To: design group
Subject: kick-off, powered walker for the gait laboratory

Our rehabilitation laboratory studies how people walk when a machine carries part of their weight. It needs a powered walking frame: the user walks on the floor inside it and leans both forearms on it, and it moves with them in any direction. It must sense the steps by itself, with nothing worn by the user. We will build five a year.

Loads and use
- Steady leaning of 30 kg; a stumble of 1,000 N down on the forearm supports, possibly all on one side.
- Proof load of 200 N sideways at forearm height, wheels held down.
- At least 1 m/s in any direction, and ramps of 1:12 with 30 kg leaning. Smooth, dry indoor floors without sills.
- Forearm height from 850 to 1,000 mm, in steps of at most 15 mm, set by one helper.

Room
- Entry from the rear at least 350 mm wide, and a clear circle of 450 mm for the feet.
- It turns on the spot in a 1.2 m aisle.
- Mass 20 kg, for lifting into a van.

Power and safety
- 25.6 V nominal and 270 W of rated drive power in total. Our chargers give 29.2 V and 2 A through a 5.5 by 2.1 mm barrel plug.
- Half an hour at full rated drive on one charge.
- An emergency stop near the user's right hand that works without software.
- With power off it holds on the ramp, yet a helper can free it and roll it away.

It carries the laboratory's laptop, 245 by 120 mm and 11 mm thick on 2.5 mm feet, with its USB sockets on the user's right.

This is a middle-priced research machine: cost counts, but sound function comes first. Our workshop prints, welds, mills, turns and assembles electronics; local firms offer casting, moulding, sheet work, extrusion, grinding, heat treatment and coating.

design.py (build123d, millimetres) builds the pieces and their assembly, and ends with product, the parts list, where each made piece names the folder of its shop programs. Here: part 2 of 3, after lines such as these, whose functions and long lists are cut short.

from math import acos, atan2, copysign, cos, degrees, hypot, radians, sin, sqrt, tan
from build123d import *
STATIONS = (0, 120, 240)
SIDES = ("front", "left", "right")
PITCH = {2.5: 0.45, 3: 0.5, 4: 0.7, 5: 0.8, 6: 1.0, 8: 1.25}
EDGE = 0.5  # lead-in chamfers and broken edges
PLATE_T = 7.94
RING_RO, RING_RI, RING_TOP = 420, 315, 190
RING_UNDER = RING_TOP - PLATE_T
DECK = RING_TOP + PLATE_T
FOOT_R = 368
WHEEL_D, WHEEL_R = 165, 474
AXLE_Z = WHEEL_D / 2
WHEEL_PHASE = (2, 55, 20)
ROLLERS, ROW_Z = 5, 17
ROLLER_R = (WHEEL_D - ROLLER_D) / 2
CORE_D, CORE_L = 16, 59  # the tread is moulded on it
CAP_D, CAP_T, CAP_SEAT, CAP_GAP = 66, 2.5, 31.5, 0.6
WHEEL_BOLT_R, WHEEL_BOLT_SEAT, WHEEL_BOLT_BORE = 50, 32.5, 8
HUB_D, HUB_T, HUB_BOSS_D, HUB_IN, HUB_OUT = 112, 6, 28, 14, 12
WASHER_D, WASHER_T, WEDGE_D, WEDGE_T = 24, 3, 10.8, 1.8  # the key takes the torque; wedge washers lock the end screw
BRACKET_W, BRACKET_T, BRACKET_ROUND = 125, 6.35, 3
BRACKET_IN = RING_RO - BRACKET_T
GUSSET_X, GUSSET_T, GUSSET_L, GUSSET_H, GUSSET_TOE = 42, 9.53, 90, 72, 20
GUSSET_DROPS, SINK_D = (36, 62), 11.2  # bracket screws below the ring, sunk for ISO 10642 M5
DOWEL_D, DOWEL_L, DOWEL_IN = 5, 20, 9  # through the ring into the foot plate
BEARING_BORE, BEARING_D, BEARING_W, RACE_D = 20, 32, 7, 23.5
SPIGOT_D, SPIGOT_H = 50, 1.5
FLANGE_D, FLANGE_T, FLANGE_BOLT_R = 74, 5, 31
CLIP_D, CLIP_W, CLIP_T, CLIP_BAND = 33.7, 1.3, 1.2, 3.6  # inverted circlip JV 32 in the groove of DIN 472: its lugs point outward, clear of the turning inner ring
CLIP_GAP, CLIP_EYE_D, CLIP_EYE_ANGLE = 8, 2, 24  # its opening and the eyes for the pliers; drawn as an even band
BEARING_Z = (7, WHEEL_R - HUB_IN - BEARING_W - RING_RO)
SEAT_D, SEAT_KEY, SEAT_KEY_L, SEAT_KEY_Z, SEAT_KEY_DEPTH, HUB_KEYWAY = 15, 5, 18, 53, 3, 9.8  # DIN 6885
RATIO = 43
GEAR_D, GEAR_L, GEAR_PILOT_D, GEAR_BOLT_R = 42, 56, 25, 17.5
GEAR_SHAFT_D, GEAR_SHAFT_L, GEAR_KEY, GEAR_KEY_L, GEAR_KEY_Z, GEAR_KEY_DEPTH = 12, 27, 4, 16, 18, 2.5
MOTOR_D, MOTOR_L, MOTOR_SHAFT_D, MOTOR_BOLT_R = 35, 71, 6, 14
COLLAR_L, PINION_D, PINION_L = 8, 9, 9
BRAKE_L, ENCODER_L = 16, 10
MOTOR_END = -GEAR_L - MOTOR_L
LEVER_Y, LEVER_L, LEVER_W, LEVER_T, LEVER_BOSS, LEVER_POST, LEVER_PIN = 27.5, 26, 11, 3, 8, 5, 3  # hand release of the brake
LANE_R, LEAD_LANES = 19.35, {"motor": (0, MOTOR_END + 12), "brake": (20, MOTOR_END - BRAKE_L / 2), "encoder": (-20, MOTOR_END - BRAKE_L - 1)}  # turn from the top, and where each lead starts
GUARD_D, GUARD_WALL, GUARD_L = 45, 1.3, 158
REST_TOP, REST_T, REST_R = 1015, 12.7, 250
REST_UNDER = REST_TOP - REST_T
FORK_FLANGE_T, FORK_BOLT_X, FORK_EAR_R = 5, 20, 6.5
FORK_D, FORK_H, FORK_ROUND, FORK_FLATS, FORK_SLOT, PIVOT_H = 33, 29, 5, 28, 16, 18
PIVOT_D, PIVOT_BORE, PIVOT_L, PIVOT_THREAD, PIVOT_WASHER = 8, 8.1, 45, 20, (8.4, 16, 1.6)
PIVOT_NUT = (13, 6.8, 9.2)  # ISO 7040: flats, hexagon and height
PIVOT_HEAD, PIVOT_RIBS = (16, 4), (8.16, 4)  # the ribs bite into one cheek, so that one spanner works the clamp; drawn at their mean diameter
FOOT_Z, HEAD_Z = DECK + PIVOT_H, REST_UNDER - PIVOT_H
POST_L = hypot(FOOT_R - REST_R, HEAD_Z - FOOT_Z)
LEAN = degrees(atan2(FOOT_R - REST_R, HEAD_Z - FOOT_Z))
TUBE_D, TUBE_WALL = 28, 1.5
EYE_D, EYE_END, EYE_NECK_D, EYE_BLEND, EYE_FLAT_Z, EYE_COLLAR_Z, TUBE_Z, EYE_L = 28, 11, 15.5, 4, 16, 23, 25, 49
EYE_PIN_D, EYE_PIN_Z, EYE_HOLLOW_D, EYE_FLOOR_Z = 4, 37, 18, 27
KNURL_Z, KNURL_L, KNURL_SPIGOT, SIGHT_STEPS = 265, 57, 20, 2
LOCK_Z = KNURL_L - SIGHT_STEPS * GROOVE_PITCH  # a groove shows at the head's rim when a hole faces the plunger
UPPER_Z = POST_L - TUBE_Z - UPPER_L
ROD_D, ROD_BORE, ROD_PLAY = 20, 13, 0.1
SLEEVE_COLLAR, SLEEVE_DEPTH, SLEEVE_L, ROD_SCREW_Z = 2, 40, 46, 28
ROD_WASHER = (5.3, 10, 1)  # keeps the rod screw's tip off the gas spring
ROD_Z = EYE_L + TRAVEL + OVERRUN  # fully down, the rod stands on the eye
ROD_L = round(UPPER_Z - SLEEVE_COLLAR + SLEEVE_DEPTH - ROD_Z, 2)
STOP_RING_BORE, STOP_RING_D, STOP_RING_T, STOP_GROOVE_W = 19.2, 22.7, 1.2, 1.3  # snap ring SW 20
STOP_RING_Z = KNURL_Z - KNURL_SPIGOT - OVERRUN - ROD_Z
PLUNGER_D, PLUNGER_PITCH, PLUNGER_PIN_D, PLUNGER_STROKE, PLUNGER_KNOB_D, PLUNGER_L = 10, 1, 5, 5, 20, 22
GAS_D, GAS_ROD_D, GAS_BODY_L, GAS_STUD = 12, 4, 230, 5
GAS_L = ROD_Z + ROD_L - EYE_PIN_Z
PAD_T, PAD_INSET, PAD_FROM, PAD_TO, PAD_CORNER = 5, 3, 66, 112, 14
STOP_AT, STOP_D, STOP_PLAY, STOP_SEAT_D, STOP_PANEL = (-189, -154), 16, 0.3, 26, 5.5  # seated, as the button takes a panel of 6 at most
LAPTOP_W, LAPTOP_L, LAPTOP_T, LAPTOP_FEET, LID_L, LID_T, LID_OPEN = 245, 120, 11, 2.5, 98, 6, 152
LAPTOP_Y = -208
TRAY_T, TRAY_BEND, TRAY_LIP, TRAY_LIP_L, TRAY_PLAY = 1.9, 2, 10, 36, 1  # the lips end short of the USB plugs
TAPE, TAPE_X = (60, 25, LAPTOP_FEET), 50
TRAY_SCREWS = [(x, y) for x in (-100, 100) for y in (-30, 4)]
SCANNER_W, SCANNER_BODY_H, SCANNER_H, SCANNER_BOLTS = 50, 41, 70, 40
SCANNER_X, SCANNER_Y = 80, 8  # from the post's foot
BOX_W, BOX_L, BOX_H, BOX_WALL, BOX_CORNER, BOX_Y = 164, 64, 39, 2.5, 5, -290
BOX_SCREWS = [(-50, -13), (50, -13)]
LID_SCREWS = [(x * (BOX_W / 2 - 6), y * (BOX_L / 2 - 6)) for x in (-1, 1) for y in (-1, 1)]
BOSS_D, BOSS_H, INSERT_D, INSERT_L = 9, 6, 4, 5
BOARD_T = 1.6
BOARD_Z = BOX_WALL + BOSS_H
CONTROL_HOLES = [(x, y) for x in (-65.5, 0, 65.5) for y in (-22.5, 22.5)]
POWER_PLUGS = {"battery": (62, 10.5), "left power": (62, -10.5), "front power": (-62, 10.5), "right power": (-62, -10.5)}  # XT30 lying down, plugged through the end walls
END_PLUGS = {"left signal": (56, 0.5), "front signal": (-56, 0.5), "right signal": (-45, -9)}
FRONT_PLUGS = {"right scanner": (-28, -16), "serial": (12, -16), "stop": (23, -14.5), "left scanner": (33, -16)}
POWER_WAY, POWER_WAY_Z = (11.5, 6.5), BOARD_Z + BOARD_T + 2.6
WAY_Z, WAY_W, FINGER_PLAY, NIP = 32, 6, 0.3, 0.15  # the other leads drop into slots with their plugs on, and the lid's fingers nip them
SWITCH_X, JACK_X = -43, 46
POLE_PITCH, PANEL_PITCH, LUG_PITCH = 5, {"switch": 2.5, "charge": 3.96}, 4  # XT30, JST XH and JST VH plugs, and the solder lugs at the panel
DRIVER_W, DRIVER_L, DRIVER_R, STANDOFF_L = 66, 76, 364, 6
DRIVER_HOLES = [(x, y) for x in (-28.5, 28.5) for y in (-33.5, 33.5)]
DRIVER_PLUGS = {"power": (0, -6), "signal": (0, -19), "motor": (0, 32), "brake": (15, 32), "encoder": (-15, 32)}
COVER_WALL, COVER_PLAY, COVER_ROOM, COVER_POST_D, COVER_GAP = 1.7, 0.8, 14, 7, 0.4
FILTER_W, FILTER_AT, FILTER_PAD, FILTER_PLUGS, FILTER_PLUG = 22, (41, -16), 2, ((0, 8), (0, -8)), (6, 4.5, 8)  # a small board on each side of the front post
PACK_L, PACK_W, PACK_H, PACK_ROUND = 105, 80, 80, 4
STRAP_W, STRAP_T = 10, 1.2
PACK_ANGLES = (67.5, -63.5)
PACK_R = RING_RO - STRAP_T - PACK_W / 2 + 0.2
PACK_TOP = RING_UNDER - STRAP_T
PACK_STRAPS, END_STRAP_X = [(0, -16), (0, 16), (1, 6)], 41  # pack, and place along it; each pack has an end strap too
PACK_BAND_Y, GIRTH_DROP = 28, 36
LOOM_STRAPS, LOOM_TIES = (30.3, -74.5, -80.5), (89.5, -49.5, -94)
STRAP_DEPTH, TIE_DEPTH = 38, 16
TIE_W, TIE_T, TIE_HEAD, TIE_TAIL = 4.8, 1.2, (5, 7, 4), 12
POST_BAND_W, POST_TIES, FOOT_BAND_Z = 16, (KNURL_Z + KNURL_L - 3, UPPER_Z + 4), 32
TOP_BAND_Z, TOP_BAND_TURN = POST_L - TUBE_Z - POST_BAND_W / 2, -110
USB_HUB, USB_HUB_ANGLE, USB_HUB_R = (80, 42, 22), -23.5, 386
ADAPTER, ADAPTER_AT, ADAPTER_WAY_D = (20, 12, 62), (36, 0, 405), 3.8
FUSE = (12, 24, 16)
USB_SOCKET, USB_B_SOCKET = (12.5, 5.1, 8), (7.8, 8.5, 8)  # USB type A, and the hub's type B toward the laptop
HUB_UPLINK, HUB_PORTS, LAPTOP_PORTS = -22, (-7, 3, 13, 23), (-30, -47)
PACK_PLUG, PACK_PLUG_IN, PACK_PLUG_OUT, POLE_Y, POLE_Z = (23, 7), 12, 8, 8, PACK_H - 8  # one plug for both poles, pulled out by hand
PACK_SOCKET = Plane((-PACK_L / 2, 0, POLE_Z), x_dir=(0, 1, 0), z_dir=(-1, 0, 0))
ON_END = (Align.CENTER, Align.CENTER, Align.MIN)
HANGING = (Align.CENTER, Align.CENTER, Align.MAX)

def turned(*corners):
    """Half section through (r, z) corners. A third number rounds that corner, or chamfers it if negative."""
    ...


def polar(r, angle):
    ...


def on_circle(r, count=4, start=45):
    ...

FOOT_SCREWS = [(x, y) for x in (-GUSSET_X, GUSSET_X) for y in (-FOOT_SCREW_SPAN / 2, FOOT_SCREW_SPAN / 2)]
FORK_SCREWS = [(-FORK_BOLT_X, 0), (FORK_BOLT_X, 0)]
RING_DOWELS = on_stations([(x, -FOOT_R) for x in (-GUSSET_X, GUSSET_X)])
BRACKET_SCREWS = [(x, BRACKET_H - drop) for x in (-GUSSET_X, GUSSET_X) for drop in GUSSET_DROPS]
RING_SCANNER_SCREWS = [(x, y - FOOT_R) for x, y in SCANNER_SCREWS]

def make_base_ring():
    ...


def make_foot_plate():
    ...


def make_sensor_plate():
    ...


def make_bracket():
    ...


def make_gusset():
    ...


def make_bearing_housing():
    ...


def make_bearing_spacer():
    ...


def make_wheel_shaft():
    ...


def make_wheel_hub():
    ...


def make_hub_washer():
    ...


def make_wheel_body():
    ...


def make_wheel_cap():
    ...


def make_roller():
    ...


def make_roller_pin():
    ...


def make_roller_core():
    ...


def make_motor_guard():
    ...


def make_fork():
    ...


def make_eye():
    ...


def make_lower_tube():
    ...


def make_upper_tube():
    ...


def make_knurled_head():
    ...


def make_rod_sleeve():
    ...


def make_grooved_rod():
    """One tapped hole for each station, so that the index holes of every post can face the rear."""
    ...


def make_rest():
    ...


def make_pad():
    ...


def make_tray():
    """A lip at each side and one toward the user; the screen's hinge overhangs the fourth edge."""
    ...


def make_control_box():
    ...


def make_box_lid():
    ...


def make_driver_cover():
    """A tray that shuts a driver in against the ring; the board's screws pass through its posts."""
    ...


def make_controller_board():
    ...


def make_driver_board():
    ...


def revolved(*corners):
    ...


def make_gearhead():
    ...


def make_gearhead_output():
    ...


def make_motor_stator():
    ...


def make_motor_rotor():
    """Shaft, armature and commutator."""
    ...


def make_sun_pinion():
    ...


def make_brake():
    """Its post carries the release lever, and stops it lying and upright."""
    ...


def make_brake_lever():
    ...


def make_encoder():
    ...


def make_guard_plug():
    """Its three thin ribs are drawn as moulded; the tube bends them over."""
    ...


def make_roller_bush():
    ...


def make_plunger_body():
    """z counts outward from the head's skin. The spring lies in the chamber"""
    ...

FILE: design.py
def make_plunger_pin():
    r, tip, knob = PLUNGER_PIN_D / 2, (ROD_BORE - TUBE_D) / 2 - 0.2, PLUNGER_KNOB_D / 2
    return revolved((0, tip), (r, tip, -EDGE), (r, 1), (3.7, 1), (3.7, 9), (2, 9), (2, 17.5), (5.2, 17.5), (5.2, 7), (7, 7), (7, 13), (knob, 16), (knob, PLUNGER_L, 2), (0, PLUNGER_L))


def make_gas_cylinder():
    """Hangs from its stud, seal downward."""
    r, stud, gland = GAS_D / 2, GAS_ROD_D / 2, GAS_ROD_D / 2 + 0.02
    return revolved((0, GAS_STUD), (stud, GAS_STUD, -0.4), (stud, 0), (r, 0, 1), (r, -GAS_BODY_L, 1), (gland, -GAS_BODY_L), (gland, 12 - GAS_BODY_L), (r - 1, 12 - GAS_BODY_L), (r - 1, -4), (0, -4))


def make_gas_rod():
    r, piston, top = GAS_ROD_D / 2, GAS_D / 2 - 1.05, GAS_L - GAS_BODY_L + 22
    with BuildPart() as rod:
        revolve(turned((0, 3), (r, 3), (r, top - 6), (piston, top - 6), (piston, top), (0, top)), Axis.Z)
        Cylinder(4.5, 5, rotation=(0, 90, 0))
        with Locations(Plane.YZ):
            Hole(EYE_PIN_D / 2 + 0.05)
    return rod.part


def make_stop_ring():
    with BuildPart() as ring:
        with BuildSketch():
            Circle(STOP_RING_D / 2)
            Circle(STOP_RING_BORE / 2, mode=Mode.SUBTRACT)
            Rectangle(STOP_RING_D, 3, align=(Align.MIN, Align.CENTER), mode=Mode.SUBTRACT)
        extrude(amount=-STOP_RING_T)
    return ring.part


def shaft_disc(start, end):
    return revolved((MOTOR_SHAFT_D / 2, start), (11, start), (11, end), (MOTOR_SHAFT_D / 2, end))


def make_brake_disc():
    return shaft_disc(-9.2, 2.2 - BRAKE_L)


def make_code_disc():
    return shaft_disc(-3, 3.5 - ENCODER_L)


def make_bearing_inner():
    return revolved((BEARING_BORE / 2, 0, -0.3), (11.9, 0), (11.9, BEARING_W), (BEARING_BORE / 2, BEARING_W, -0.3))


def make_bearing_outer():
    return revolved((12.15, 0), (BEARING_D / 2, 0, -0.3), (BEARING_D / 2, BEARING_W, -0.3), (12.15, BEARING_W))


def make_circlip():
    with BuildPart() as clip:
        with BuildSketch():
            Circle(CLIP_D / 2)
            Circle(CLIP_D / 2 - CLIP_BAND, mode=Mode.SUBTRACT)
            with PolarLocations((CLIP_D - CLIP_BAND) / 2, 2, -CLIP_EYE_ANGLE, 2 * CLIP_EYE_ANGLE, endpoint=True):
                Circle(CLIP_EYE_D / 2, mode=Mode.SUBTRACT)
            Rectangle(CLIP_D, CLIP_GAP, align=(Align.MIN, Align.CENTER), mode=Mode.SUBTRACT)
        extrude(amount=CLIP_T)
    return clip.part


def parallel_key(width, length):
    with BuildPart() as key:
        with BuildSketch(Plane.YZ):
            SlotOverall(length, width, rotation=90)
        extrude(amount=width)
    return key.part


def make_scanner_body():
    with BuildPart() as body:
        Box(SCANNER_W, SCANNER_W, SCANNER_BODY_H, align=ON_END)
        fillet(body.edges().filter_by(Axis.Z), 3)
        with Locations(*[Pos(k * SCANNER_BOLTS / 2, k * SCANNER_BOLTS / 2) * Rot(180, 0, 0) for k in (-1, 1)]):
            Hole(1.5, 6)
        with Locations((-8, -SCANNER_W / 2, 26)):
            Box(20, 2, 12, mode=Mode.SUBTRACT)
        with Locations((-8, -SCANNER_W / 2, 10)):
            Box(16, 6, 9)
        with Locations(Plane((14, -SCANNER_W / 2, 30), z_dir=(0, -1, 0))):
            Cylinder(2, 1, align=ON_END)  # screw of the case
    return body.part


def make_filter_board():
    """On its adhesive pad: a choke between two capacitors."""
    top = FILTER_PAD + BOARD_T
    with BuildPart() as board:
        Box(FILTER_W - 2, FILTER_W - 2, FILTER_PAD, align=ON_END)
        with Locations((0, 0, FILTER_PAD)):
            Box(FILTER_W, FILTER_W, BOARD_T, align=ON_END)
        with Locations((0, 0, top)):
            Box(7, 7, 5, align=ON_END)
            with GridLocations(15, 0, 2, 1):
                Cylinder(3.15, 11, align=ON_END)
    return board.part


def make_filter_socket():
    with BuildPart() as socket:
        Box(*FILTER_PLUG, align=ON_END)
        chamfer(socket.edges().group_by(Axis.Z)[-1], EDGE)
    return socket.part


def make_scanner_hood():
    height = SCANNER_H - SCANNER_BODY_H
    with BuildPart() as hood:
        with BuildSketch():
            RectangleRounded(SCANNER_W, SCANNER_W, 10)
        extrude(amount=3)
        revolve(turned((0, 3), (22, 3), (22, 10), (21, 10), (19.5, height, 2), (16, height), (16, height - 0.6), (0, height - 0.6)), Axis.Z)
        Cylinder(17, height - 3, align=ON_END, mode=Mode.SUBTRACT)
    return hood.part


def make_laptop():
    top = LAPTOP_FEET + LAPTOP_T
    with BuildPart() as laptop:
        with BuildSketch(Plane.XY.offset(LAPTOP_FEET)):
            RectangleRounded(LAPTOP_W, LAPTOP_L, 8)
        extrude(amount=LAPTOP_T)
        with GridLocations(LAPTOP_W - 24, LAPTOP_L - 24, 2, 2):
            Cylinder(5, LAPTOP_FEET, align=ON_END)
        with Locations((0, 4, top)):
            Box(LAPTOP_W - 12, 88, 2, mode=Mode.SUBTRACT)
            with Locations((0, 0, -1)), GridLocations(16.4, 17, 14, 5):
                Box(13.5, 13.5, 1.2, align=ON_END)
        with Locations(*[Plane((-LAPTOP_W / 2, y, LAPTOP_FEET + LAPTOP_T / 2), x_dir=(0, 1, 0), z_dir=(-1, 0, 0)) for y in LAPTOP_PORTS]):
            Box(*USB_SOCKET, align=HANGING, mode=Mode.SUBTRACT)
        lid = Plane(Pos(0, 3 - LAPTOP_L / 2, LAPTOP_FEET + LAPTOP_T / 2) * Rot(LID_OPEN, 0, 0))
        with BuildSketch(lid):
            RectangleRounded(LAPTOP_W, LID_L, 5, align=(Align.CENTER, Align.MIN))
        extrude(amount=LID_T / 2, both=True)
        with Locations(lid * Pos(0, LID_L / 2 + 5, -LID_T / 2)):
            Box(186, 84, 1, mode=Mode.SUBTRACT)
    return laptop.part


def make_stop_button():
    r = STOP_D / 2
    return revolved((0, 18), (12.5, 18, 4), (12.5, 11), (6, 10), (6, 4), (10, 4, -1), (10, 0), (r, 0), (r, -STOP_PANEL - 6), (r - 0.5, -STOP_PANEL - 6), (r - 0.5, -STOP_PANEL - 18), (0, -STOP_PANEL - 18))


def make_main_switch():
    with BuildPart() as switch:
        with Locations((0, 0, -BOX_WALL)):
            Box(13, 8, 10, align=HANGING)
            Box(10, 0.8, 15, align=HANGING)
        revolve(turned((0, -BOX_WALL), (3, -BOX_WALL), (3, 5), (1.35, 5), (1.65, 14.7, 1.5), (0, 14.7)), Axis.Z)
    return switch.part


def make_charge_socket():
    return revolved((0, -13), (3.25, -13), (3.25, -8), (4, -8), (4, 0), (5, 0), (5, 2), (2.8, 2), (2.8, -7), (1, -7), (1, 0), (0, 0))


def rounded_case(size, radius):
    with BuildPart() as case:
        Box(*size, align=ON_END)
        fillet(case.edges(), radius)
    return case.part


def make_usb_hub():
    with BuildPart() as hub:
        with BuildSketch():
            RectangleRounded(*USB_HUB[:2], 12)
        extrude(amount=USB_HUB[2])
        fillet(hub.edges().filter_by(Axis.Z, reverse=True), 4)
        for places, socket in (([HUB_UPLINK], USB_B_SOCKET), (HUB_PORTS, USB_SOCKET)):
            with Locations(*[Plane.XZ.offset(USB_HUB[1] / 2) * Pos(x, USB_HUB[2] / 2) * Rot(0, 0, 90) for x in places]):
                Box(*socket, align=HANGING, mode=Mode.SUBTRACT)
    return hub.part


def make_serial_adapter():
    plain = rounded_case(ADAPTER, 4)
    with BuildPart() as adapter:
        add(plain)
        Hole(ADAPTER_WAY_D / 2)
    return adapter.part


def make_tape():
    with BuildPart() as tape:
        Box(*TAPE, align=ON_END)
    return tape.part


def pack_plug_outline():
    """Rounded at the plus end only, so that the poles cannot be swapped."""
    with BuildSketch() as outline:
        Rectangle(*PACK_PLUG)
        fillet(outline.vertices().group_by(Axis.X)[-1], 3)
    return outline.sketch


def make_pack_plug():
    """z counts outward from the pack's end."""
    outline = pack_plug_outline()
    with BuildPart() as plug:
        extrude(Pos(0, 0, -PACK_PLUG_IN) * outline, PACK_PLUG_IN + PACK_PLUG_OUT)
    return plug.part


def make_battery():
    """Both leads leave by one end, from a plug in its socket."""
    plain, outline = rounded_case((PACK_L, PACK_W, PACK_H), PACK_ROUND), pack_plug_outline()
    with BuildPart() as battery:
        add(plain)
        with BuildSketch(PACK_SOCKET):
            add(outline)
        extrude(amount=-PACK_PLUG_IN, mode=Mode.SUBTRACT)
    return battery.part


# ---------------------------------------------------------------- straps and ties, as closed loops
def band(corners, radius, width, thickness, plane=Plane.YZ):
    """A strap drawn tight round a polygon with round corners."""
    with BuildSketch() as inside:
        Polygon(*corners, align=None)
        fillet(inside.vertices(), radius)
    rim = inside.sketch.face().outer_wire()
    with BuildPart() as loop:
        extrude(plane * Face(rim.offset_2d(thickness), [rim]), width / 2, both=True)
    return loop.part


def rectangle(u, v0, v1):
    return [(-u, v0), (u, v0), (u, v1), (-u, v1)]


def make_pack_band():
    return band(rectangle(PACK_L / 2, 0, PACK_H), PACK_ROUND, STRAP_W, STRAP_T, Plane.XZ)


def make_pack_girth():
    return band(rectangle(PACK_L / 2 + STRAP_T, -PACK_W / 2, PACK_W / 2), PACK_ROUND, STRAP_W, STRAP_T, Plane.XY)


def pack_strap(near, far):
    """Round a pack and against both edges of the ring, anywhere from near to far off the pack's middle."""
    out, low, top = -PACK_W / 2 - STRAP_T, -STRAP_T, PACK_H + STRAP_T + PLATE_T
    outer, inner = PACK_R - sqrt(RING_RO ** 2 - near ** 2) - 0.1, PACK_R - sqrt(RING_RI ** 2 - far ** 2) + 0.1
    return band([(out, low), (-out, low), (inner, top - PLATE_T - 12), (inner, top), (outer, top), (outer, top - PLATE_T), (out, top - PLATE_T - 5)], 0.5, STRAP_W, STRAP_T)


def round_the_loom(width, thickness, depth):
    out, inner, low, slope = -RING_RO - 0.2, -RING_RI + 0.3, -PLATE_T - depth, depth / 4
    return band([(out, low + slope), (out + slope, low), (inner - slope, low), (inner, low + slope), (inner, 0), (out, 0)], 0.4, width, thickness)


def round_the_post(width, bulge):
    """Round a tube, and round the leads that lie against it on +x."""
    r = TUBE_D / 2
    with BuildPart() as loop:
        for grow, mode in ((STRAP_T, Mode.ADD), (0, Mode.SUBTRACT)):
            with BuildSketch():
                Circle(r + grow)
                if bulge:
                    with Locations((bulge / 2, 0)):
                        SlotCenterToCenter(bulge, 2 * (r + grow))
            extrude(amount=width / 2, both=True, mode=mode)
    return loop.part


def cable_tie(loop, head):
    """A loop with its ratchet head, and the cut tail that stands out of it."""
    with BuildPart() as tie:
        add(loop)
        with Locations(head):
            Box(*TIE_HEAD, align=ON_END)
            Box(TIE_T, TIE_W, TIE_HEAD[2] + TIE_TAIL, align=ON_END)
    return tie.part


def make_loom_tie():
    return cable_tie(round_the_loom(TIE_W, TIE_T, TIE_DEPTH), Plane((0, -RING_RO - TIE_T, -TIE_HEAD[0] / 2), x_dir=(0, 0, 1), z_dir=(0, -1, 0)))


def make_post_tie():
    return cable_tie(round_the_post(TIE_W, 7), Plane((-TUBE_D / 2 - TIE_T / 2, 0, 0), x_dir=(0, 1, 0), z_dir=(-1, 0, 0)))


# ---------------------------------------------------------------- fasteners
def screw(standard, d, length):
    key = {"ISO4762": {2.5: 2, 4: 3, 5: 4, 6: 5}, "ISO7380": {3: 2, 4: 2.5, 5: 3}, "ISO10642": {5: 3}}[standard][d]
    shank = [(0, -length), (d / 2, -length, -0.1 * d)]
    if standard == "ISO4762":
        r, top = {2.5: 2.25, 4: 3.5, 5: 4.25, 6: 5}[d], d
        head = [(d / 2, 0), (r, 0), (r, top, -0.1 * d)]
    elif standard == "ISO10642":
        top, head = 0, [(d / 2, (d - SINK_D) / 2), (SINK_D / 2, 0)]
    else:
        r, top = 0.95 * d, 0.55 * d
        head = [(d / 2, 0), (r, 0), (r, 0.15 * top), (0.8 * r, 0.65 * top), (0.45 * r, top)]
    with BuildPart() as piece:
        revolve(turned(*shank, *head, (0, top)), Axis.Z)
        with BuildSketch(Plane.XY.offset(top)):
            RegularPolygon(key / 2, 6, major_radius=False)
        extrude(amount=-0.4 * d, mode=Mode.SUBTRACT)
    return piece.part


def make_pivot_bolt():
    r, head, ribs = PIVOT_D / 2, PIVOT_HEAD[0] / 2, PIVOT_RIBS[0] / 2
    return revolved((0, -PIVOT_L), (r, -PIVOT_L, -0.8), (r, -PIVOT_RIBS[1] - EDGE), (ribs, -PIVOT_RIBS[1]), (ribs, 0), (head, 0), (head, PIVOT_HEAD[1], 2), (0, PIVOT_HEAD[1]))


def washer(bore, d, thickness):
    return revolved((bore / 2, 0), (d / 2, 0), (d / 2, thickness), (bore / 2, thickness))


def nut(d, flats, hexagon, height):
    with BuildPart() as piece:
        with BuildSketch():
            RegularPolygon(flats / 2, 6, major_radius=False)
        extrude(amount=hexagon)
        Cylinder(0.46 * flats, height, align=ON_END)
        Hole(d / 2)
    return piece.part


def dowel(d, length):
    return revolved((0, 0), (d / 2, 0, -0.1 * d), (d / 2, length, -0.1 * d), (0, length))


def make_insert():
    return revolved((1.5, 0), (INSERT_D / 2, 0), (INSERT_D / 2, -INSERT_L), (1.5, -INSERT_L))


def make_standoff():
    with BuildPart() as piece:
        with BuildSketch():
            RegularPolygon(2.75, 6, major_radius=False)
        extrude(amount=STANDOFF_L)
        Cylinder(1.5, 6, align=HANGING)
        with Locations((0, 0, STANDOFF_L)):
            Hole(1.5, 5)
    return piece.part


# ---------------------------------------------------------------- places
FLIP = Rot(180, 0, 0)
STATION = [Rot(0, 0, a) for a in STATIONS]
AXLE = [s * Pos(0, -RING_RO, AXLE_Z) * Rot(90, 0, 0) for s in STATION]  # z outward from the bracket's face
TURNING = [a * Rot(0, 0, phase) for a, phase in zip(AXLE, WHEEL_PHASE)]
DRIVE = [a * Pos(0, 0, -BRACKET_T) for a in AXLE]
LEVER = [d * Pos(0, LEVER_Y, MOTOR_END - BRAKE_L / 2) for d in DRIVE]
WHEEL = [t * Pos(0, 0, WHEEL_R - RING_RO) for t in TURNING]
HALF = [w * Rot(0, turn, 0) for w in WHEEL for turn in (0, 180)]
ROLLER = [h * Rot(0, 0, k * 360 / ROLLERS) * Pos(ROLLER_R, 0, ROW_Z) * Rot(90, 0, 0) for h in HALF for k in range(ROLLERS)]
GUSSET = [s * Plane((x - GUSSET_T / 2, -BRACKET_IN, RING_UNDER), x_dir=(0, 1, 0), z_dir=(1, 0, 0)).location for s in STATION for x in (-GUSSET_X, GUSSET_X)]
DRIVER = [s * Pos(0, -DRIVER_R, RING_UNDER - STANDOFF_L) * Rot(0, 180, 0) for s in STATION]
FOOT = [s * Pos(0, -FOOT_R, RING_TOP) for s in STATION]
FORK = [*[f * Pos(0, 0, PLATE_T) for f in FOOT], *[s * Pos(0, -REST_R, REST_UNDER) * FLIP for s in STATION]]
PIVOT = [f * Pos(0, 0, PIVOT_H) * Rot(0, turn, 0) for f, turn in zip(FORK, 2 * (90, 90, -90))]  # the nuts lie away from the opening
POST = [s * Pos(0, -FOOT_R, FOOT_Z) * Rot(-LEAN, 0, 0) for s in STATION]
EYE = [*POST, *[p * Pos(0, 0, POST_L) * FLIP for p in POST]]
KNURL = [p * Pos(0, 0, KNURL_Z) * Rot(0, 0, -a) for p, a in zip(POST, STATIONS)]  # the plungers all point to the rear
LOCK = [k * Pos(0, TUBE_D / 2, LOCK_Z) * Rot(-90, 0, 0) for k in KNURL]
ROD = [k * Pos(0, 0, ROD_Z - KNURL_Z) for k in KNURL]
ROD_SCREW = [p * Pos(0, TUBE_D / 2, UPPER_Z - SLEEVE_COLLAR + ROD_SCREW_Z) * Rot(-90, 0, 0) for p in POST]
TRAY = Pos(0, LAPTOP_Y, REST_TOP)
BOX = Pos(0, BOX_Y, DECK)
PANEL = [BOX * Pos(x, -BOX_L / 2, WAY_Z) * Rot(90, 0, 0) for x in (SWITCH_X, JACK_X)]
SCANNER = [FOOT[0] * Pos(x, SCANNER_Y, PLATE_T) for x in (SCANNER_X, -SCANNER_X)]
FILTER = [FOOT[0] * Pos(side * FILTER_AT[0], FILTER_AT[1], PLATE_T) for side in (1, -1)]
PACK = [Rot(0, 0, a) * Pos(0, -PACK_R, PACK_TOP - PACK_H) for a in PACK_ANGLES]
BATTERY = [PACK[0], PACK[1] * Rot(0, 0, 180)]  # leads toward the front
PLUG = [b * PACK_SOCKET.location for b in BATTERY]
HUB = Rot(0, 0, USB_HUB_ANGLE) * Pos(0, -USB_HUB_R, RING_TOP)
FUSE_PLACE = PACK[0] * Pos(0, -PACK_BAND_Y, -STRAP_T - FUSE[2])
ADAPTER_PLACE = POST[0] * Pos(ADAPTER_AT) * Rot(0, 10, 0) * Pos(0, 0, -ADAPTER[2] / 2)


def at(place, x=0, y=0, z=0):
    return (place * Pos(x, y, z)).position


def way(place, x=0, y=0, z=1):
    return at(place, x, y, z) - at(place)


# ---------------------------------------------------------------- leads
def lead(d, colour, *corners):
    """A lead through its corners, each rounded as widely as its legs allow. A name among the corners is the body that holds those after it."""
    body, path = "frame", []
    for corner in corners:
        if isinstance(corner, str):
            body = corner
        else:
            path.append((body, Vector(corner)))
    legs = [b[1] - a[1] for a, b in zip(path, path[1:])]
    room = [leg.length / (1 if k in (0, len(legs) - 1) else 2) for k, leg in enumerate(legs)]
    through = [[*path[0], legs[0].normalized()]]
    for k, (body, corner) in enumerate(path[1:-1]):
        reach = min(room[k], room[k + 1])
        for leg, side in ((legs[k], -1), (legs[k + 1], 1)):
            point = corner + leg.normalized() * reach * side
            if min((point - through[-1][1]).length, (point - path[-1][1]).length) > 2:
                through.append([body, point, leg.normalized()])
    through.append([*path[-1], legs[-1].normalized()])
    return {"d": d, "finish": f"{colour} plastic", "through": [[body, [round(v, 2) for v in point], [round(v, 3) for v in heading]] for body, point, heading in through]}


def ring(angle, r, z):
    return (*polar(r, angle), z)


def along(r, z, *angles):
    return [ring(a, r, z) for a in angles]


def coil(angle, step, turns):
    """Spare length, wound round the ring; it ends below the outer edge."""
    corners = [(RING_RO + 17, RING_TOP + 5), (RING_RO + 17, RING_TOP - 42), (RING_RI - 17, RING_TOP - 42), (RING_RI - 17, RING_TOP + 5)]
    return [ring(angle + step * k / 4, *corners[k % 4]) for k in range(4 * turns + 2)]


def from_box(plug, out):
    """Up from a plug of the controller, and out through the wall beside it."""
    x, y = {**END_PLUGS, **FRONT_PLUGS}[plug]
    last = (copysign(BOX_W / 2 + out, x), y) if plug in END_PLUGS else (x, -BOX_L / 2 - out)
    return [at(BOX, x, y, BOARD_Z + BOARD_T), at(BOX, x, y, WAY_Z), at(BOX, *last, WAY_Z)]


def from_power(plug, out, pole=0):
    """Straight out of a power plug. A single core starts on its pole: 1 is plus, -1 minus."""
    x, y = POWER_PLUGS[plug]
    return [at(BOX, u, y + pole * POLE_PITCH / 2, POWER_WAY_Z) for u in (x, copysign(BOX_W / 2 + out, x))]


def to_driver(k, plug, side):
    """Through the gusset on that side, and up into a plug of the driver; the bend starts below the plug."""
    y, z = DRIVER_PLUGS[plug][1] - DRIVER_R, RING_UNDER - {"power": 43, "signal": 33}[plug]
    window = DRIVER_PLUGS["signal"][1] - DRIVER_R
    return [*[at(STATION[k], side * x, window, z) for x in (85, 32)], at(STATION[k], 0, y, z), at(DRIVER[k], *DRIVER_PLUGS[plug], BOARD_T)]


def to_motor(k, plug, *slack):
    """Down from a plug of the driver into the guard's window, and along the motor to the lead's outlet."""
    (turn, z), (x, y) = LEAD_LANES[plug], DRIVER_PLUGS[plug]
    lane, below = DRIVE[k] * Rot(0, 0, turn) * Pos(0, LANE_R), DRIVER_R - y - BRACKET_IN
    return [at(DRIVER[k], x, y, BOARD_T), at(DRIVER[k], x, y, 34), *slack, at(lane, 0, 0, below) + (0, 0, 26), at(lane, 0, 0, below), at(lane, 0, 0, z)]


def on_post(angle, z, gap=2.6):
    return at(POST[0] * Rot(0, 0, angle), TUBE_D / 2 + gap, 0, z)


def down_the_post(lane):
    """Under the top band, then nearly a third of a turn round the post to the upper tie."""
    top = TOP_BAND_TURN + lane
    return ["front upper post", on_post(top, TOP_BAND_Z + 26, 4), on_post(top, TOP_BAND_Z - 30), on_post(top + 37, 690, 4), on_post(top + 74, 645, 4), on_post(lane, 600, 3.5), on_post(lane, POST_TIES[1] - 35)]


def from_laptop(port, drop):
    out = at(TRAY, -LAPTOP_W / 2 - 18, LAPTOP_PORTS[port], TRAY_T + LAPTOP_FEET + LAPTOP_T / 2)
    return ["rest", out + (18 + USB_SOCKET[2], 0, 0), out, out + (0, -4, -drop), (-70, out.Y - 8, out.Z - drop)]


def to_scanner(k, x, out):
    return [at(SCANNER[k], x, -SCANNER_W / 2 - out, 10), at(SCANNER[k], x, -SCANNER_W / 2 - 3, 10)]


def from_hub(x, out):
    return [at(HUB, x, y - USB_HUB[1] / 2, USB_HUB[2] / 2) for y in (USB_SOCKET[2], -out)]


def from_filter(k, socket, rise):
    return [at(FILTER[k], *FILTER_PLUGS[socket], FILTER_PAD + BOARD_T + FILTER_PLUG[2] + z) for z in (0, rise)]


def terminal(k, pole, out=36):
    """Out of a battery's plug: 1 is plus, -1 minus."""
    return [at(BATTERY[k], -PACK_L / 2 - x, pole * POLE_Y, POLE_Z) for x in (PACK_PLUG_OUT, out)]


if __name__ == "__main__":
    def copies(piece, places):
        return [place * piece for place in places]

    assembly = Compound(children=[
        Pos(0, 0, RING_UNDER) * make_base_ring(),  # Base ring-1
        FOOT[0] * make_sensor_plate(),  # Sensor plate-1
        *copies(make_foot_plate(), FOOT[1:]),  # Foot plate
        *copies(screw("ISO4762", 5, 25), [f * Pos(x, y, PLATE_T) for f in FOOT for x, y in FOOT_SCREWS]),  # Foot screw
        *copies(make_gusset(), GUSSET),  # Gusset
        *copies(dowel(DOWEL_D, DOWEL_L), [Pos(x, y, RING_UNDER - DOWEL_IN) for x, y in RING_DOWELS]),  # Gusset dowel
        *copies(make_bracket(), DRIVE),  # Bracket
        *copies(screw("ISO10642", 5, 16), [a * Pos(x, y) for a in AXLE for x, y in BRACKET_SCREWS]),  # Bracket screw
        *copies(make_gearhead(), DRIVE),  # Gearhead
        *copies(make_gearhead_output(), [t * Pos(0, 0, -BRACKET_T) for t in TURNING]),  # Gearhead output
        *copies(make_motor_stator(), DRIVE),  # Motor stator
        *copies(make_motor_rotor(), DRIVE),  # Motor rotor
        *copies(make_sun_pinion(), DRIVE),  # Sun pinion
        *copies(make_motor_guard(), DRIVE),  # Motor guard
        *copies(make_guard_plug(), [d * Pos(0, 0, -GUARD_L) for d in DRIVE]),  # Guard plug
        *copies(screw("ISO7380", 3, 10), [d * Rot(0, 0, turn) * Pos(GUARD_D / 2, 0, -GEAR_L - COLLAR_L / 2) * Rot(0, 90, 0) for d in DRIVE for turn in (0, 180)]),  # Motor screw
        *copies(make_brake(), [d * Pos(0, 0, MOTOR_END) for d in DRIVE]),  # Brake
        *copies(make_brake_disc(), [d * Pos(0, 0, MOTOR_END) for d in DRIVE]),  # Brake disc
        *copies(make_brake_lever(), LEVER),  # Brake lever
        *copies(make_encoder(), [d * Pos(0, 0, MOTOR_END - BRAKE_L) for d in DRIVE]),  # Encoder
        *copies(make_code_disc(), [d * Pos(0, 0, MOTOR_END - BRAKE_L) for d in DRIVE]),  # Code disc
        *copies(screw("ISO4762", 2.5, 30), [d * Pos(x, 0, MOTOR_END - BRAKE_L - ENCODER_L) * FLIP for d in DRIVE for x in (-MOTOR_BOLT_R, MOTOR_BOLT_R)]),  # Encoder screw
        *copies(screw("ISO4762", 4, 12), [a * Pos(x, y, -SPIGOT_H) for a in AXLE for x, y in on_circle(GEAR_BOLT_R)]),  # Gearhead screw
        *copies(parallel_key(GEAR_KEY, GEAR_KEY_L), [t * Pos(GEAR_SHAFT_D / 2 - GEAR_KEY_DEPTH, 0, GEAR_KEY_Z - BRACKET_T) for t in TURNING]),  # Gearhead key
        *copies(make_bearing_housing(), AXLE),  # Bearing housing
        *copies(screw("ISO4762", 5, 12), [a * Pos(x, y, FLANGE_T) for a in AXLE for x, y in on_circle(FLANGE_BOLT_R, start=0)]),  # Housing screw
        *copies(make_bearing_outer(), [a * Pos(0, 0, z) for a in AXLE for z in BEARING_Z]),  # Bearing outer ring
        *copies(make_bearing_inner(), [a * Pos(0, 0, z) for a in AXLE for z in BEARING_Z]),  # Bearing inner ring
        *copies(make_circlip(), [a * Pos(0, 0, BEARING_Z[0] - CLIP_W) for a in AXLE]),  # Circlip
        *copies(make_bearing_spacer(), [a * Pos(0, 0, BEARING_Z[0] + BEARING_W) for a in AXLE]),  # Bearing spacer
        *copies(make_wheel_shaft(), TURNING),  # Wheel shaft
        *copies(parallel_key(SEAT_KEY, SEAT_KEY_L), [t * Pos(SEAT_D / 2 - SEAT_KEY_DEPTH, 0, SEAT_KEY_Z) for t in TURNING]),  # Hub key
        *copies(make_wheel_hub(), WHEEL),  # Wheel hub
        *copies(make_hub_washer(), [w * Pos(0, 0, HUB_OUT) for w in WHEEL]),  # Hub washer
        *copies(washer(6.5, WEDGE_D, WEDGE_T), [w * Pos(0, 0, HUB_OUT + WASHER_T) for w in WHEEL]),  # Lock washer
        *copies(screw("ISO4762", 6, 16), [w * Pos(0, 0, HUB_OUT + WASHER_T + WEDGE_T) for w in WHEEL]),  # Hub screw
        *copies(make_wheel_body(), HALF),  # Wheel body
        *copies(screw("ISO4762", 4, 35), [h * Pos(x, y, WHEEL_BOLT_SEAT) for h in HALF for x, y in on_circle(WHEEL_BOLT_R, ROLLERS, 180 / ROLLERS)]),  # Wheel screw
        *copies(make_wheel_cap(), [w * Pos(0, 0, CAP_SEAT) for w in WHEEL]),  # Wheel cap
        *copies(make_roller(), ROLLER),  # Roller
        *copies(make_roller_core(), ROLLER),  # Roller core
        *copies(make_roller_bush(), [r * Rot(turn, 0, 0) * Pos(0, 0, CORE_L / 2) for r in ROLLER for turn in (0, 180)]),  # Roller bush
        *copies(make_roller_pin(), ROLLER),  # Roller pin
        *copies(make_fork(), FORK),  # Fork
        *copies(screw("ISO7380", 5, 12), [f * Pos(x, y, FORK_FLANGE_T) for f in FORK for x, y in FORK_SCREWS]),  # Fork screw
        *copies(make_pivot_bolt(), [p * Pos(0, 0, FORK_FLATS / 2) for p in PIVOT]),  # Pivot bolt

        *copies(washer(*PIVOT_WASHER), [p * FLIP * Pos(0, 0, FORK_FLATS / 2) for p in PIVOT]),  # Pivot washer
        *copies(nut(PIVOT_D, *PIVOT_NUT), [p * FLIP * Pos(0, 0, FORK_FLATS / 2 + PIVOT_WASHER[2]) for p in PIVOT]),  # Pivot nut
        *copies(make_eye(), EYE),  # Eye
        *copies(dowel(EYE_PIN_D, TUBE_D), [e * Pos(-TUBE_D / 2, 0, EYE_PIN_Z) * Rot(0, 90, 0) for e in EYE]),  # Eye pin
        *copies(make_lower_tube(), [p * Pos(0, 0, TUBE_Z) for p in POST]),  # Lower tube
        *copies(make_knurled_head(), KNURL),  # Knurled head
        *copies(make_plunger_body(), LOCK),  # Plunger body
        *copies(make_plunger_pin(), LOCK),  # Plunger pin
        *copies(make_grooved_rod(), ROD),  # Grooved rod
        *copies(make_stop_ring(), [r * Pos(0, 0, STOP_RING_Z) for r in ROD]),  # Stop ring
        *copies(make_gas_cylinder(), [r * Pos(0, 0, ROD_L) for r in ROD]),  # Gas spring cylinder
        *copies(make_gas_rod(), [p * Pos(0, 0, EYE_PIN_Z) for p in POST]),  # Gas spring rod
        *copies(make_rod_sleeve(), [p * Pos(0, 0, UPPER_Z - SLEEVE_COLLAR) for p in POST]),  # Rod sleeve
        *copies(washer(*ROD_WASHER), ROD_SCREW),  # Rod washer
        *copies(screw("ISO7380", 5, 8), [s * Pos(0, 0, ROD_WASHER[2]) for s in ROD_SCREW]),  # Rod screw
        *copies(make_upper_tube(), [p * Pos(0, 0, UPPER_Z) for p in POST]),  # Upper tube
        Pos(0, 0, REST_UNDER) * make_rest(),  # Rest-1
        *copies(make_pad(), [Rot(0, 0, side * (PAD_FROM + PAD_TO) / 2) * Pos(0, 0, REST_TOP) for side in (1, -1)]),  # Forearm pad
        TRAY * make_tray(),  # Laptop tray-1
        *copies(screw("ISO7380", 4, 22), [TRAY * Pos(x, y, TRAY_T) for x, y in TRAY_SCREWS]),  # Tray screw
        *copies(nut(4, 7, 3.2, 5), [TRAY * Pos(x, y, -REST_T) * FLIP for x, y in TRAY_SCREWS]),  # Tray nut
        *copies(make_tape(), [TRAY * Pos(x, 0, TRAY_T) for x in (-TAPE_X, TAPE_X)]),  # Laptop tape
        TRAY * Pos(0, 0, TRAY_T) * make_laptop(),  # Laptop-1
        Pos(*STOP_AT, REST_UNDER + STOP_PANEL) * make_stop_button(),  # Stop button-1
        Pos(*STOP_AT, REST_UNDER) * FLIP * nut(STOP_D, 20, 3, 4),  # Stop button nut-1
        *copies(make_scanner_body(), SCANNER),  # Scanner
        *copies(make_scanner_hood(), [s * Pos(0, 0, SCANNER_BODY_H) for s in SCANNER]),  # Scanner hood
        *copies(screw("ISO7380", 3, 20), [Pos(x, y, RING_UNDER) * FLIP for x, y in RING_SCANNER_SCREWS]),  # Scanner screw
        *copies(make_filter_board(), FILTER),  # Supply filter
        *copies(make_filter_socket(), [f * Pos(x, y, FILTER_PAD + BOARD_T) for f in FILTER for x, y in FILTER_PLUGS]),  # Filter socket
        BOX * make_control_box(),  # Control box-1
        *copies(screw("ISO7380", 4, 10), [BOX * Pos(x, y, BOX_WALL) for x, y in BOX_SCREWS]),  # Box screw
        *copies(make_insert(), [*[BOX * Pos(x, y, BOARD_Z) for x, y in CONTROL_HOLES], *[BOX * Pos(x, y, BOX_H) for x, y in LID_SCREWS]]),  # Insert
        BOX * Pos(0, 0, BOARD_Z) * make_controller_board(),  # Controller board-1
        *copies(screw("ISO7380", 3, 6), [BOX * Pos(x, y, BOARD_Z + BOARD_T) for x, y in CONTROL_HOLES]),  # Controller screw
        PANEL[0] * make_main_switch(),  # Main switch-1
        PANEL[0] * nut(6, 8, 1.5, 2),  # Switch nut-1
        PANEL[1] * make_charge_socket(),  # Charge socket-1
        PANEL[1] * Pos(0, 0, -BOX_WALL) * FLIP * nut(8, 11, 1.5, 2),  # Socket nut-1
        BOX * Pos(0, 0, BOX_H) * make_box_lid(),  # Box lid-1
        *copies(screw("ISO7380", 3, 8), [BOX * Pos(x, y, BOX_H + BOX_WALL) for x, y in LID_SCREWS]),  # Lid screw
        *copies(make_standoff(), [d * Pos(x, y, -STANDOFF_L) for d in DRIVER for x, y in DRIVER_HOLES]),  # Standoff
        *copies(make_driver_board(), DRIVER),  # Driver board
        *copies(make_driver_cover(), DRIVER),  # Driver cover
        *copies(screw("ISO7380", 3, 20), [d * Pos(x, y, COVER_ROOM + COVER_WALL) for d in DRIVER for x, y in DRIVER_HOLES]),  # Driver screw
        *copies(make_battery(), BATTERY),  # Battery
        *copies(make_pack_plug(), PLUG),  # Pack plug
        *copies(make_pack_band(), [p * Pos(0, y) for p in PACK for y in (-PACK_BAND_Y, PACK_BAND_Y)]),  # Battery band
        *copies(make_pack_girth(), [p * Pos(0, 0, PACK_H - GIRTH_DROP) for p in PACK]),  # Battery girth
        *copies(pack_strap(0, PACK_STRAPS[1][1] + STRAP_W / 2), [PACK[k] * Pos(x, 0) for k, x in PACK_STRAPS]),  # Battery strap
        *copies(pack_strap(END_STRAP_X - STRAP_W / 2, END_STRAP_X + STRAP_W / 2), [p * Pos(END_STRAP_X, 0) for p in PACK]),  # Battery end strap
        FUSE_PLACE * rounded_case(FUSE, 2),  # Fuse holder-1
        *copies(round_the_loom(STRAP_W, STRAP_T, STRAP_DEPTH), [Rot(0, 0, a) * Pos(0, 0, RING_TOP) for a in LOOM_STRAPS]),  # Loom strap
        *copies(make_loom_tie(), [Rot(0, 0, a) * Pos(0, 0, RING_TOP) for a in LOOM_TIES]),  # Loom tie
        HUB * make_usb_hub(),  # USB hub-1
        ADAPTER_PLACE * make_serial_adapter(),  # Serial adapter-1
        *copies(round_the_post(POST_BAND_W, 7), [POST[0] * Pos(0, 0, TOP_BAND_Z) * Rot(0, 0, TOP_BAND_TURN)]),  # Top lead band
        *copies(round_the_post(STRAP_W, 7), [POST[0] * Pos(0, 0, FOOT_BAND_Z)]),  # Foot lead band
        *copies(round_the_post(STRAP_W, 0), [POST[1] * Pos(0, 0, POST_L - TUBE_Z - STRAP_W / 2)]),  # Post band
        *copies(make_post_tie(), [POST[0] * Pos(0, 0, z) for z in POST_TIES]),  # Post tie
    ])

    def named(piece, k, count=1):
        """The copies of a piece in the k-th set of count."""
        return [f"{piece}-{k * count + n + 1}" for n in range(count)]

    def one(piece, k=0):
        return f"{piece}-{k + 1}"

    def put(names, direction=None, travel=40):
        step = {"put": [names] if isinstance(names, str) else names}
        return step if direction is None else {**step, "from": direction, "travel": travel}

    def wound(names):
        return [{"put": [name], "in_place": "wound"} for name in names]

    def group(name, *steps):
        return {"group": name, "steps": list(steps)}

    def made(folder, material, finish, **more):
        return {"folder": folder, "material": material, "finish": finish, **more}

    def bought(name, finish, material, grams, **more):
        return {"bought": name, "finish": finish, "material": material, "grams": grams, **more}

    def thread(d, start, end, male=False, pitch=None):
        return {"male": male, "d": d, "pitch": pitch or PITCH[d], "from": start, "to": end}

    def webbing(name, grams, finish="#d0202a fabric", material="fabric"):
        return bought(name, finish, material, grams, flexible=True)

    UP, DOWN, THREE = (0, 0, 1), (0, 0, -1), range(3)
    OUT = [way(a) for a in AXLE]
    ALONG = [way(p) for p in POST]
    ALU, STEEL, STAINLESS, POM = "aluminium 6061-T6", "steel C45", "stainless steel 303", "acetal (POM)"
    GEARBOX, MOTOR = f"planetary gearbox {GEAR_D} mm, {RATIO}:1", f"DC motor {MOTOR_D} mm, 24 V 90 W"
    BRAKE, ENCODER = "spring-applied holding brake 24 V 6 W, 0.4 N m, with latching hand release", "incremental encoder 5 V, 500 lines"
    PLUNGER, GAS_SPRING = "spring index plunger M10x1, pin 5, stroke 5, with rest position", "gas spring 4/12, 15 N, stroke 200, with stud and eyelet"
    FILTER_NAME = "supply filter module 5 V 1 A, on an adhesive pad"
    SCANNER_NAME, STRAP_NAME, TIE_NAME = "laser scanner URG-04LX, 5 V 2.5 W", "hook-and-loop strap", "cable tie 4.8 mm"

    pieces = {
        "Base ring": made("base_ring", ALU, "#85837f anodised aluminium"),
        "Sensor plate": made("sensor_plate", ALU, "aluminium"),
        "Foot plate": made("foot_plate", ALU, "aluminium"),
        "Gusset": made("gusset", ALU, "#1a1a1c anodised aluminium"),
        "Bracket": made("bracket", ALU, "#ecebe6 paint"),
        "Bearing housing": made("bearing_housing", ALU, "aluminium"),
        "Bearing spacer": made("bearing_spacer", STEEL, "blackened steel"),
        "Wheel shaft": made("wheel_shaft", STEEL, "blackened steel"),
        "Wheel hub": made("wheel_hub", ALU, "aluminium"),
        "Hub washer": made("hub_washer", STEEL, "blackened steel"),
        "Wheel body": made("wheel_body", POM, "#f1f0e8 plastic"),
        "Wheel cap": made("wheel_cap", POM, "#e2e2e2 plastic"),
        "Roller": made("roller", "TPU", "#8f6630 plastic"),
        "Roller pin": made("roller_pin", "alloy steel 42CrMo4", "blackened steel"),
        "Roller core": made("roller_core", ALU, "aluminium"),
        "Motor guard": made("motor_guard", ALU, "#1a1a1c anodised aluminium"),
        "Fork": made("fork", "aluminium 7075-T6", "aluminium"),
        "Eye": made("eye", "alloy steel 42CrMo4", "steel"),
        "Lower tube": made("lower_tube", ALU, "aluminium"),
        "Upper tube": made("upper_tube", ALU, "aluminium"),
        "Knurled head": made("knurled_head", ALU, "#a3a299 anodised aluminium", threads=[thread(PLUNGER_D, (0, TUBE_D / 2, LOCK_Z), (0, ROD_D / 2, LOCK_Z), pitch=PLUNGER_PITCH)]),
        "Grooved rod": made("grooved_rod", ALU, "aluminium"),
        "Rod sleeve": made("rod_sleeve", ALU, "aluminium"),
        "Rest": made("rest", ALU, "aluminium"),
        "Forearm pad": made("forearm_pad", "foam", "#2a2a2c foam"),
        "Laptop tray": made("laptop_tray", "aluminium 5052-H32", "aluminium"),
        "Control box": made("control_box", "PETG", "#e9eaee plastic"),
        "Box lid": made("box_lid", "PETG", "#e9eaee plastic"),
        "Driver cover": made("driver_cover", "PETG", "black plastic"),
        "Controller board": made("controller_board", "FR4", "green plastic"),
        "Driver board": made("driver_board", "FR4", "black plastic"),
        **{name: {"bought": size, **({"finish": "zinc steel"} if size.startswith("ISO") and not size.startswith("ISO2338") else {})} for name, size in {
            "Foot screw": "ISO4762 M5x25", "Gusset dowel": "ISO2338 5x20", "Bracket screw": "ISO10642 M5x16", "Encoder screw": "ISO4762 M2.5x30", "Gearhead screw": "ISO4762 M4x12",
            "Housing screw": "ISO4762 M5x12", "Bearing outer ring": "BEARING 6804", "Bearing inner ring": "BEARING 6804", "Hub screw": "ISO4762 M6x16", "Wheel screw": "ISO4762 M4x35",
            "Fork screw": "ISO7380 M5x12", "Pivot washer": "ISO7089 M8", "Eye pin": "ISO2338 4x28", "Rod washer": "ISO7089 M5",
            "Rod screw": "ISO7380 M5x8", "Tray screw": "ISO7380 M4x22", "Tray nut": "ISO10511 M4", "Scanner screw": "ISO7380 M3x20", "Box screw": "ISO7380 M4x10", "Insert": "INSERT M3x5",
            "Controller screw": "ISO7380 M3x6", "Lid screw": "ISO7380 M3x8", "Motor screw": "ISO7380 M3x10", "Driver screw": "ISO7380 M3x20"}.items()},
        "Gearhead": bought(GEARBOX, "blackened steel", "steel", 250, threads=[thread(4, (x, y, 0), (x, y, -10)) for x, y in on_circle(GEAR_BOLT_R)]),
        "Gearhead output": bought(GEARBOX, "steel", "steel", 180),
        "Sun pinion": bought(GEARBOX, "steel", "steel", 3),
        "Motor stator": bought(MOTOR, "black paint", "steel", 235, threads=[*[thread(2.5, (x, 0, MOTOR_END), (x, 0, MOTOR_END + 6)) for x in (-MOTOR_BOLT_R, MOTOR_BOLT_R)],
                               *[thread(3, *[(k * (MOTOR_D / 2 - depth), 0, -GEAR_L - COLLAR_L / 2) for depth in (0, 6)]) for k in (-1, 1)]]),
        "Motor rotor": bought(MOTOR, "copper", "steel", 105),
        "Brake": bought(BRAKE, "blackened steel", "steel", 45),
        "Brake disc": bought(BRAKE, "steel", "steel", 8),
        "Brake lever": bought(BRAKE, "black paint", "steel", 6),
        "Encoder": bought(ENCODER, "black plastic", "PBT-GF30", 12),
        "Code disc": bought(ENCODER, "aluminium", ALU, 3),
        "Gearhead key": bought("parallel key DIN 6885 A 4x4x16", "steel", STEEL, 2),
        "Hub key": bought("parallel key DIN 6885 A 5x5x18", "steel", STEEL, 3),
        "Circlip": bought("inverted circlip for bores JV 32x1.2", "blackened steel", "spring steel", 2, flexible=True),
        "Roller bush": bought("flanged bush 6x12x6, oil-filled sintered bronze", "bronze", "sintered bronze", 3.6),
        "Pivot bolt": bought("ribbed-neck press-in bolt M8x45, grade 10.9", "zinc steel", "alloy steel 42CrMo4", 23, threads=[thread(PIVOT_D, (0, 0, -PIVOT_L), (0, 0, PIVOT_THREAD - PIVOT_L), True)]),
        "Pivot nut": bought("prevailing torque nut ISO 7040 M8, class 10", "zinc steel", STEEL, 5.5, threads=[thread(PIVOT_D, (0, 0, 0), (0, 0, PIVOT_NUT[1]))]),
        "Guard plug": bought("ribbed end plug for 45 mm tube", "black plastic", "LDPE", 4, flexible=True),
        "Stop ring": bought("snap ring SW 20, 20x1.2", "blackened steel", "spring steel", 1, flexible=True),
        "Gas spring cylinder": bought(GAS_SPRING, "black paint", "steel", 68, threads=[thread(GAS_ROD_D, (0, 0, 0), (0, 0, GAS_STUD), True)]),
        "Gas spring rod": bought(GAS_SPRING, "chrome", "steel", 32),
        "Lock washer": bought("wedge lock washer pair DIN 25201 M6", "zinc steel", STEEL, 0.7),
        "Laptop tape": bought("self-adhesive hook-and-loop tape 60x25, a mated pair", "black fabric", "PA6", 2),
        "Plunger body": bought(PLUNGER, "stainless steel", STAINLESS, 9, threads=[thread(PLUNGER_D, (0, 0, 0), (0, 0, (ROD_D - TUBE_D) / 2 + 0.2), True, PLUNGER_PITCH)]),
        "Plunger pin": bought(PLUNGER, "black plastic", STAINLESS, 8),
        "Standoff": bought("hexagon standoff M3x6, male and female", "brass", "brass C360", 1.5, threads=[thread(3, (0, 0, 0), (0, 0, -6), True), thread(3, (0, 0, STANDOFF_L), (0, 0, 1))]),
        "Laptop": bought("laptop, 8 inch, with its own battery", "#141414 plastic", "PC-ABS", 620),
        "Stop button": bought("latching emergency stop button 16 mm, 24 V 3 A", "#b8202c plastic", "PC", 18, threads=[thread(STOP_D, (0, 0, 0), (0, 0, -STOP_PANEL - 6), True, 1)]),
        "Stop button nut": bought("panel nut M16x1", "black plastic", "PA6", 1, threads=[thread(STOP_D, (0, 0, 0), (0, 0, 4), pitch=1)]),
        "Scanner": bought(SCANNER_NAME, "#c9cacd paint", ALU, 140, threads=[thread(3, (k * SCANNER_BOLTS / 2, k * SCANNER_BOLTS / 2, 0), (k * SCANNER_BOLTS / 2, k * SCANNER_BOLTS / 2, 6)) for k in (-1, 1)]),
        "Scanner hood": bought(SCANNER_NAME, "#101012 plastic", "PC", 20),
        "Supply filter": bought(FILTER_NAME, "#2b2a22 plastic", "FR4", 6),
        "Filter socket": bought(FILTER_NAME, "white plastic", "PA6", 0.3),
        "Main switch": bought("toggle switch 30 V 3 A", "chrome", "brass C360", 5, threads=[thread(6, (0, 0, -BOX_WALL), (0, 0, 5), True, 0.75)]),
        "Switch nut": bought("panel nut M6x0.75", "chrome", "brass C360", 0.5, threads=[thread(6, (0, 0, 0), (0, 0, 2), pitch=0.75)]),
        "Charge socket": {"bought": "JACK 5.5x2.1"},
        "Socket nut": bought("panel nut M8x1", "chrome", "brass C360", 1, threads=[thread(8, (0, 0, 0), (0, 0, 2), pitch=1)]),
        "Battery": bought("LiFePO4 battery 12.8 V 9 Ah, 30 A, with protection board, thermistor and keyed two-pole socket", "#1c1d1f plastic", "ABS", 1150),
        "Pack plug": bought("keyed two-pole battery plug 30 A", "#c9a227 plastic", "PA6", 6),
        "Fuse holder": bought("in-line blade fuse holder with fuse 32 V 20 A", "#7c1418 plastic", "PA6", 8),
        "USB hub": bought("USB hub 5 V, 4 type A ports and a type B uplink", "#18191b plastic", "ABS", 45),
        "Serial adapter": bought("USB to RS-232 adapter, 5 V", "#b4b9b2 plastic", "PVC", 20),
        **{name: webbing(STRAP_NAME, grams) for name, grams in {"Battery band": 2, "Battery girth": 2, "Battery strap": 2, "Battery end strap": 2, "Loom strap": 2, "Top lead band": 1, "Foot lead band": 0.6, "Post band": 0.5}.items()},
        **{name: webbing(TIE_NAME, grams, "black plastic", "PA6") for name, grams in {"Loom tie": 1.5, "Post tie": 0.7}.items()},
    }

    # Screws that go into metal are set with medium thread locker
    bodies, joints, couples, drives, stops, loops, joins, order = {"frame": ["Base ring-1"]}, [], [], [], [], [], [], []

    # Omni wheels: two bodies of five rollers each on a keyed hub
    for k, place in enumerate(ROLLER):
        side, half = SIDES[k // (2 * ROLLERS)], k // ROLLERS
        name, bushes = f"{side} roller {k % (2 * ROLLERS) + 1}", named("Roller bush", k, 2)
        bodies[name] = [one("Roller", k), one("Roller core", k), *bushes]
        joints.append({"name": name, "type": "hinge", "on": f"{side} wheel", "moves": name, "at": at(place), "axis": way(place)})
        joins += [[one("Roller", k), one("Roller core", k), "overmould"], *[[bush, one("Roller core", k), "press"] for bush in bushes], [one("Roller pin", k), one("Wheel body", half), "press"]]
        order.append(group(f"roller {k}", put(one("Roller core", k)), put(one("Roller", k), way(place), 65), put(bushes[0], way(place), 25), put(bushes[1], -way(place), 25)))
    for half in range(len(HALF)):
        mine = range(half * ROLLERS, (half + 1) * ROLLERS)
        order.append(group(f"row {half}", put(one("Wheel body", half)),
                           *[step for k in mine for step in (put(f"@roller {k}", way(ROLLER[k], 1, 0, 0)), put(one("Roller pin", k), way(ROLLER[k]), 85))]))

    # Wheel drives. 0.105 N m at the motor, through 43:1 at 72 %, is 3.25 N m; the 9 A limit gives 8.
    # A brake's lever, flipped up, stays past centre and frees the wheel, so that the walker rolls without power.
    for k, side in enumerate(SIDES):
        wheel, rotor, out, key_side = f"{side} wheel", f"{side} rotor", OUT[k], way(TURNING[k], 1, 0, 0)
        inner, outer = named("Bearing inner ring", k, 2), named("Bearing outer ring", k, 2)
        bodies[wheel] = [*[one(p, k) for p in ("Gearhead output", "Gearhead key", "Bearing spacer", "Wheel shaft", "Hub key", "Wheel hub", "Hub washer", "Lock washer", "Hub screw", "Wheel cap")],
                         *inner, *named("Wheel body", k, 2), *named("Wheel screw", k, 2 * ROLLERS), *named("Roller pin", k, 2 * ROLLERS)]
        bodies[rotor] = [one(p, k) for p in ("Motor rotor", "Sun pinion", "Brake disc", "Code disc")]
        joints[:0] = [{"name": name, "type": "hinge", "on": "frame", "moves": name, "at": at(WHEEL[k]), "axis": out} for name in (wheel, rotor)]
        release, lever = f"{side} brake release", [one("Brake", k), one("Brake lever", k)]
        bodies[release] = lever[1:]
        joints.append({"name": release, "type": "hinge", "on": "frame", "moves": release, "at": at(LEVER[k]), "axis": way(LEVER[k], -1, 0, 0), "range": [0, 90], "holds_by": lever})
        stops += [{"joint": release, "at": angle, "between": lever} for angle in (0, 90)]
        couples.append({"follows": rotor, "drive": wheel, "ratio": RATIO, "between": [one("Sun pinion", k), one("Gearhead output", k)], "unit": True})
        drives.append({"joint": wheel, "by": [one("Motor stator", k), one("Motor rotor", k)], "rated": 3.25, "peak": 8, "speed": 960, "brake": True})
        joins += [*[[one(a, k), one(b, k), "press"] for a, b in (("Gearhead key", "Gearhead output"), ("Hub key", "Wheel shaft"), ("Sun pinion", "Motor rotor"), ("Brake disc", "Motor rotor"), ("Code disc", "Motor rotor"))],
                  *[[ring_, one("Wheel shaft", k), "press"] for ring_ in inner], *[[d, g, "press"] for d, g in zip(named("Gusset dowel", k, 2), named("Gusset", k, 2))],
                  [one("Wheel cap", k), one("Wheel body", 2 * k), "snap"], [one("Circlip", k), one("Bearing housing", k), "snap"], [one("Guard plug", k), one("Motor guard", k), "press"]]
        order += [
            group(f"wheel {k}", put(one("Wheel hub", k)), put(f"@row {2 * k}", out), put(named("Wheel screw", 2 * k, ROLLERS), out, 45),
                  put(f"@row {2 * k + 1}", -out), put(named("Wheel screw", 2 * k + 1, ROLLERS), -out, 45)),
            group(f"bearings {k}", put(one("Bearing housing", k)), put([outer[1], inner[1]], -out, 50), put(one("Bearing spacer", k), -out, 45), put([outer[0], inner[0]], -out, 25),
                  put(one("Circlip", k), -out, 15), put(one("Wheel shaft", k), -out, 75), put(one("Hub key", k), key_side, 20)),
            group(f"gearmotor {k}", put([one("Motor stator", k), one("Motor rotor", k)]), put([one(p, k) for p in ("Gearhead", "Gearhead output", "Sun pinion")], out),
                  put([*lever, one("Brake disc", k)], -out), put([one("Encoder", k), one("Code disc", k)], -out), put(named("Encoder screw", k, 2), -out),
                  put(one("Motor guard", k), out, 190), *[put(name, way(DRIVE[k], x, 0, 0), 15) for name, x in zip(named("Motor screw", k, 2), (1, -1))],
                  put(one("Guard plug", k), -out, 15), put(one("Gearhead key", k), key_side, 20)),
            group(f"drive {k}", put(one("Bracket", k)), put(named("Gusset", k, 2), -out), put(named("Bracket screw", k, 4), out, 25), put(named("Gusset dowel", k, 2), UP, 20),
                  put(f"@gearmotor {k}", -out), put(named("Gearhead screw", k, 4), out, 20), put(f"@bearings {k}", out), put(named("Housing screw", k, 4), out, 70))]
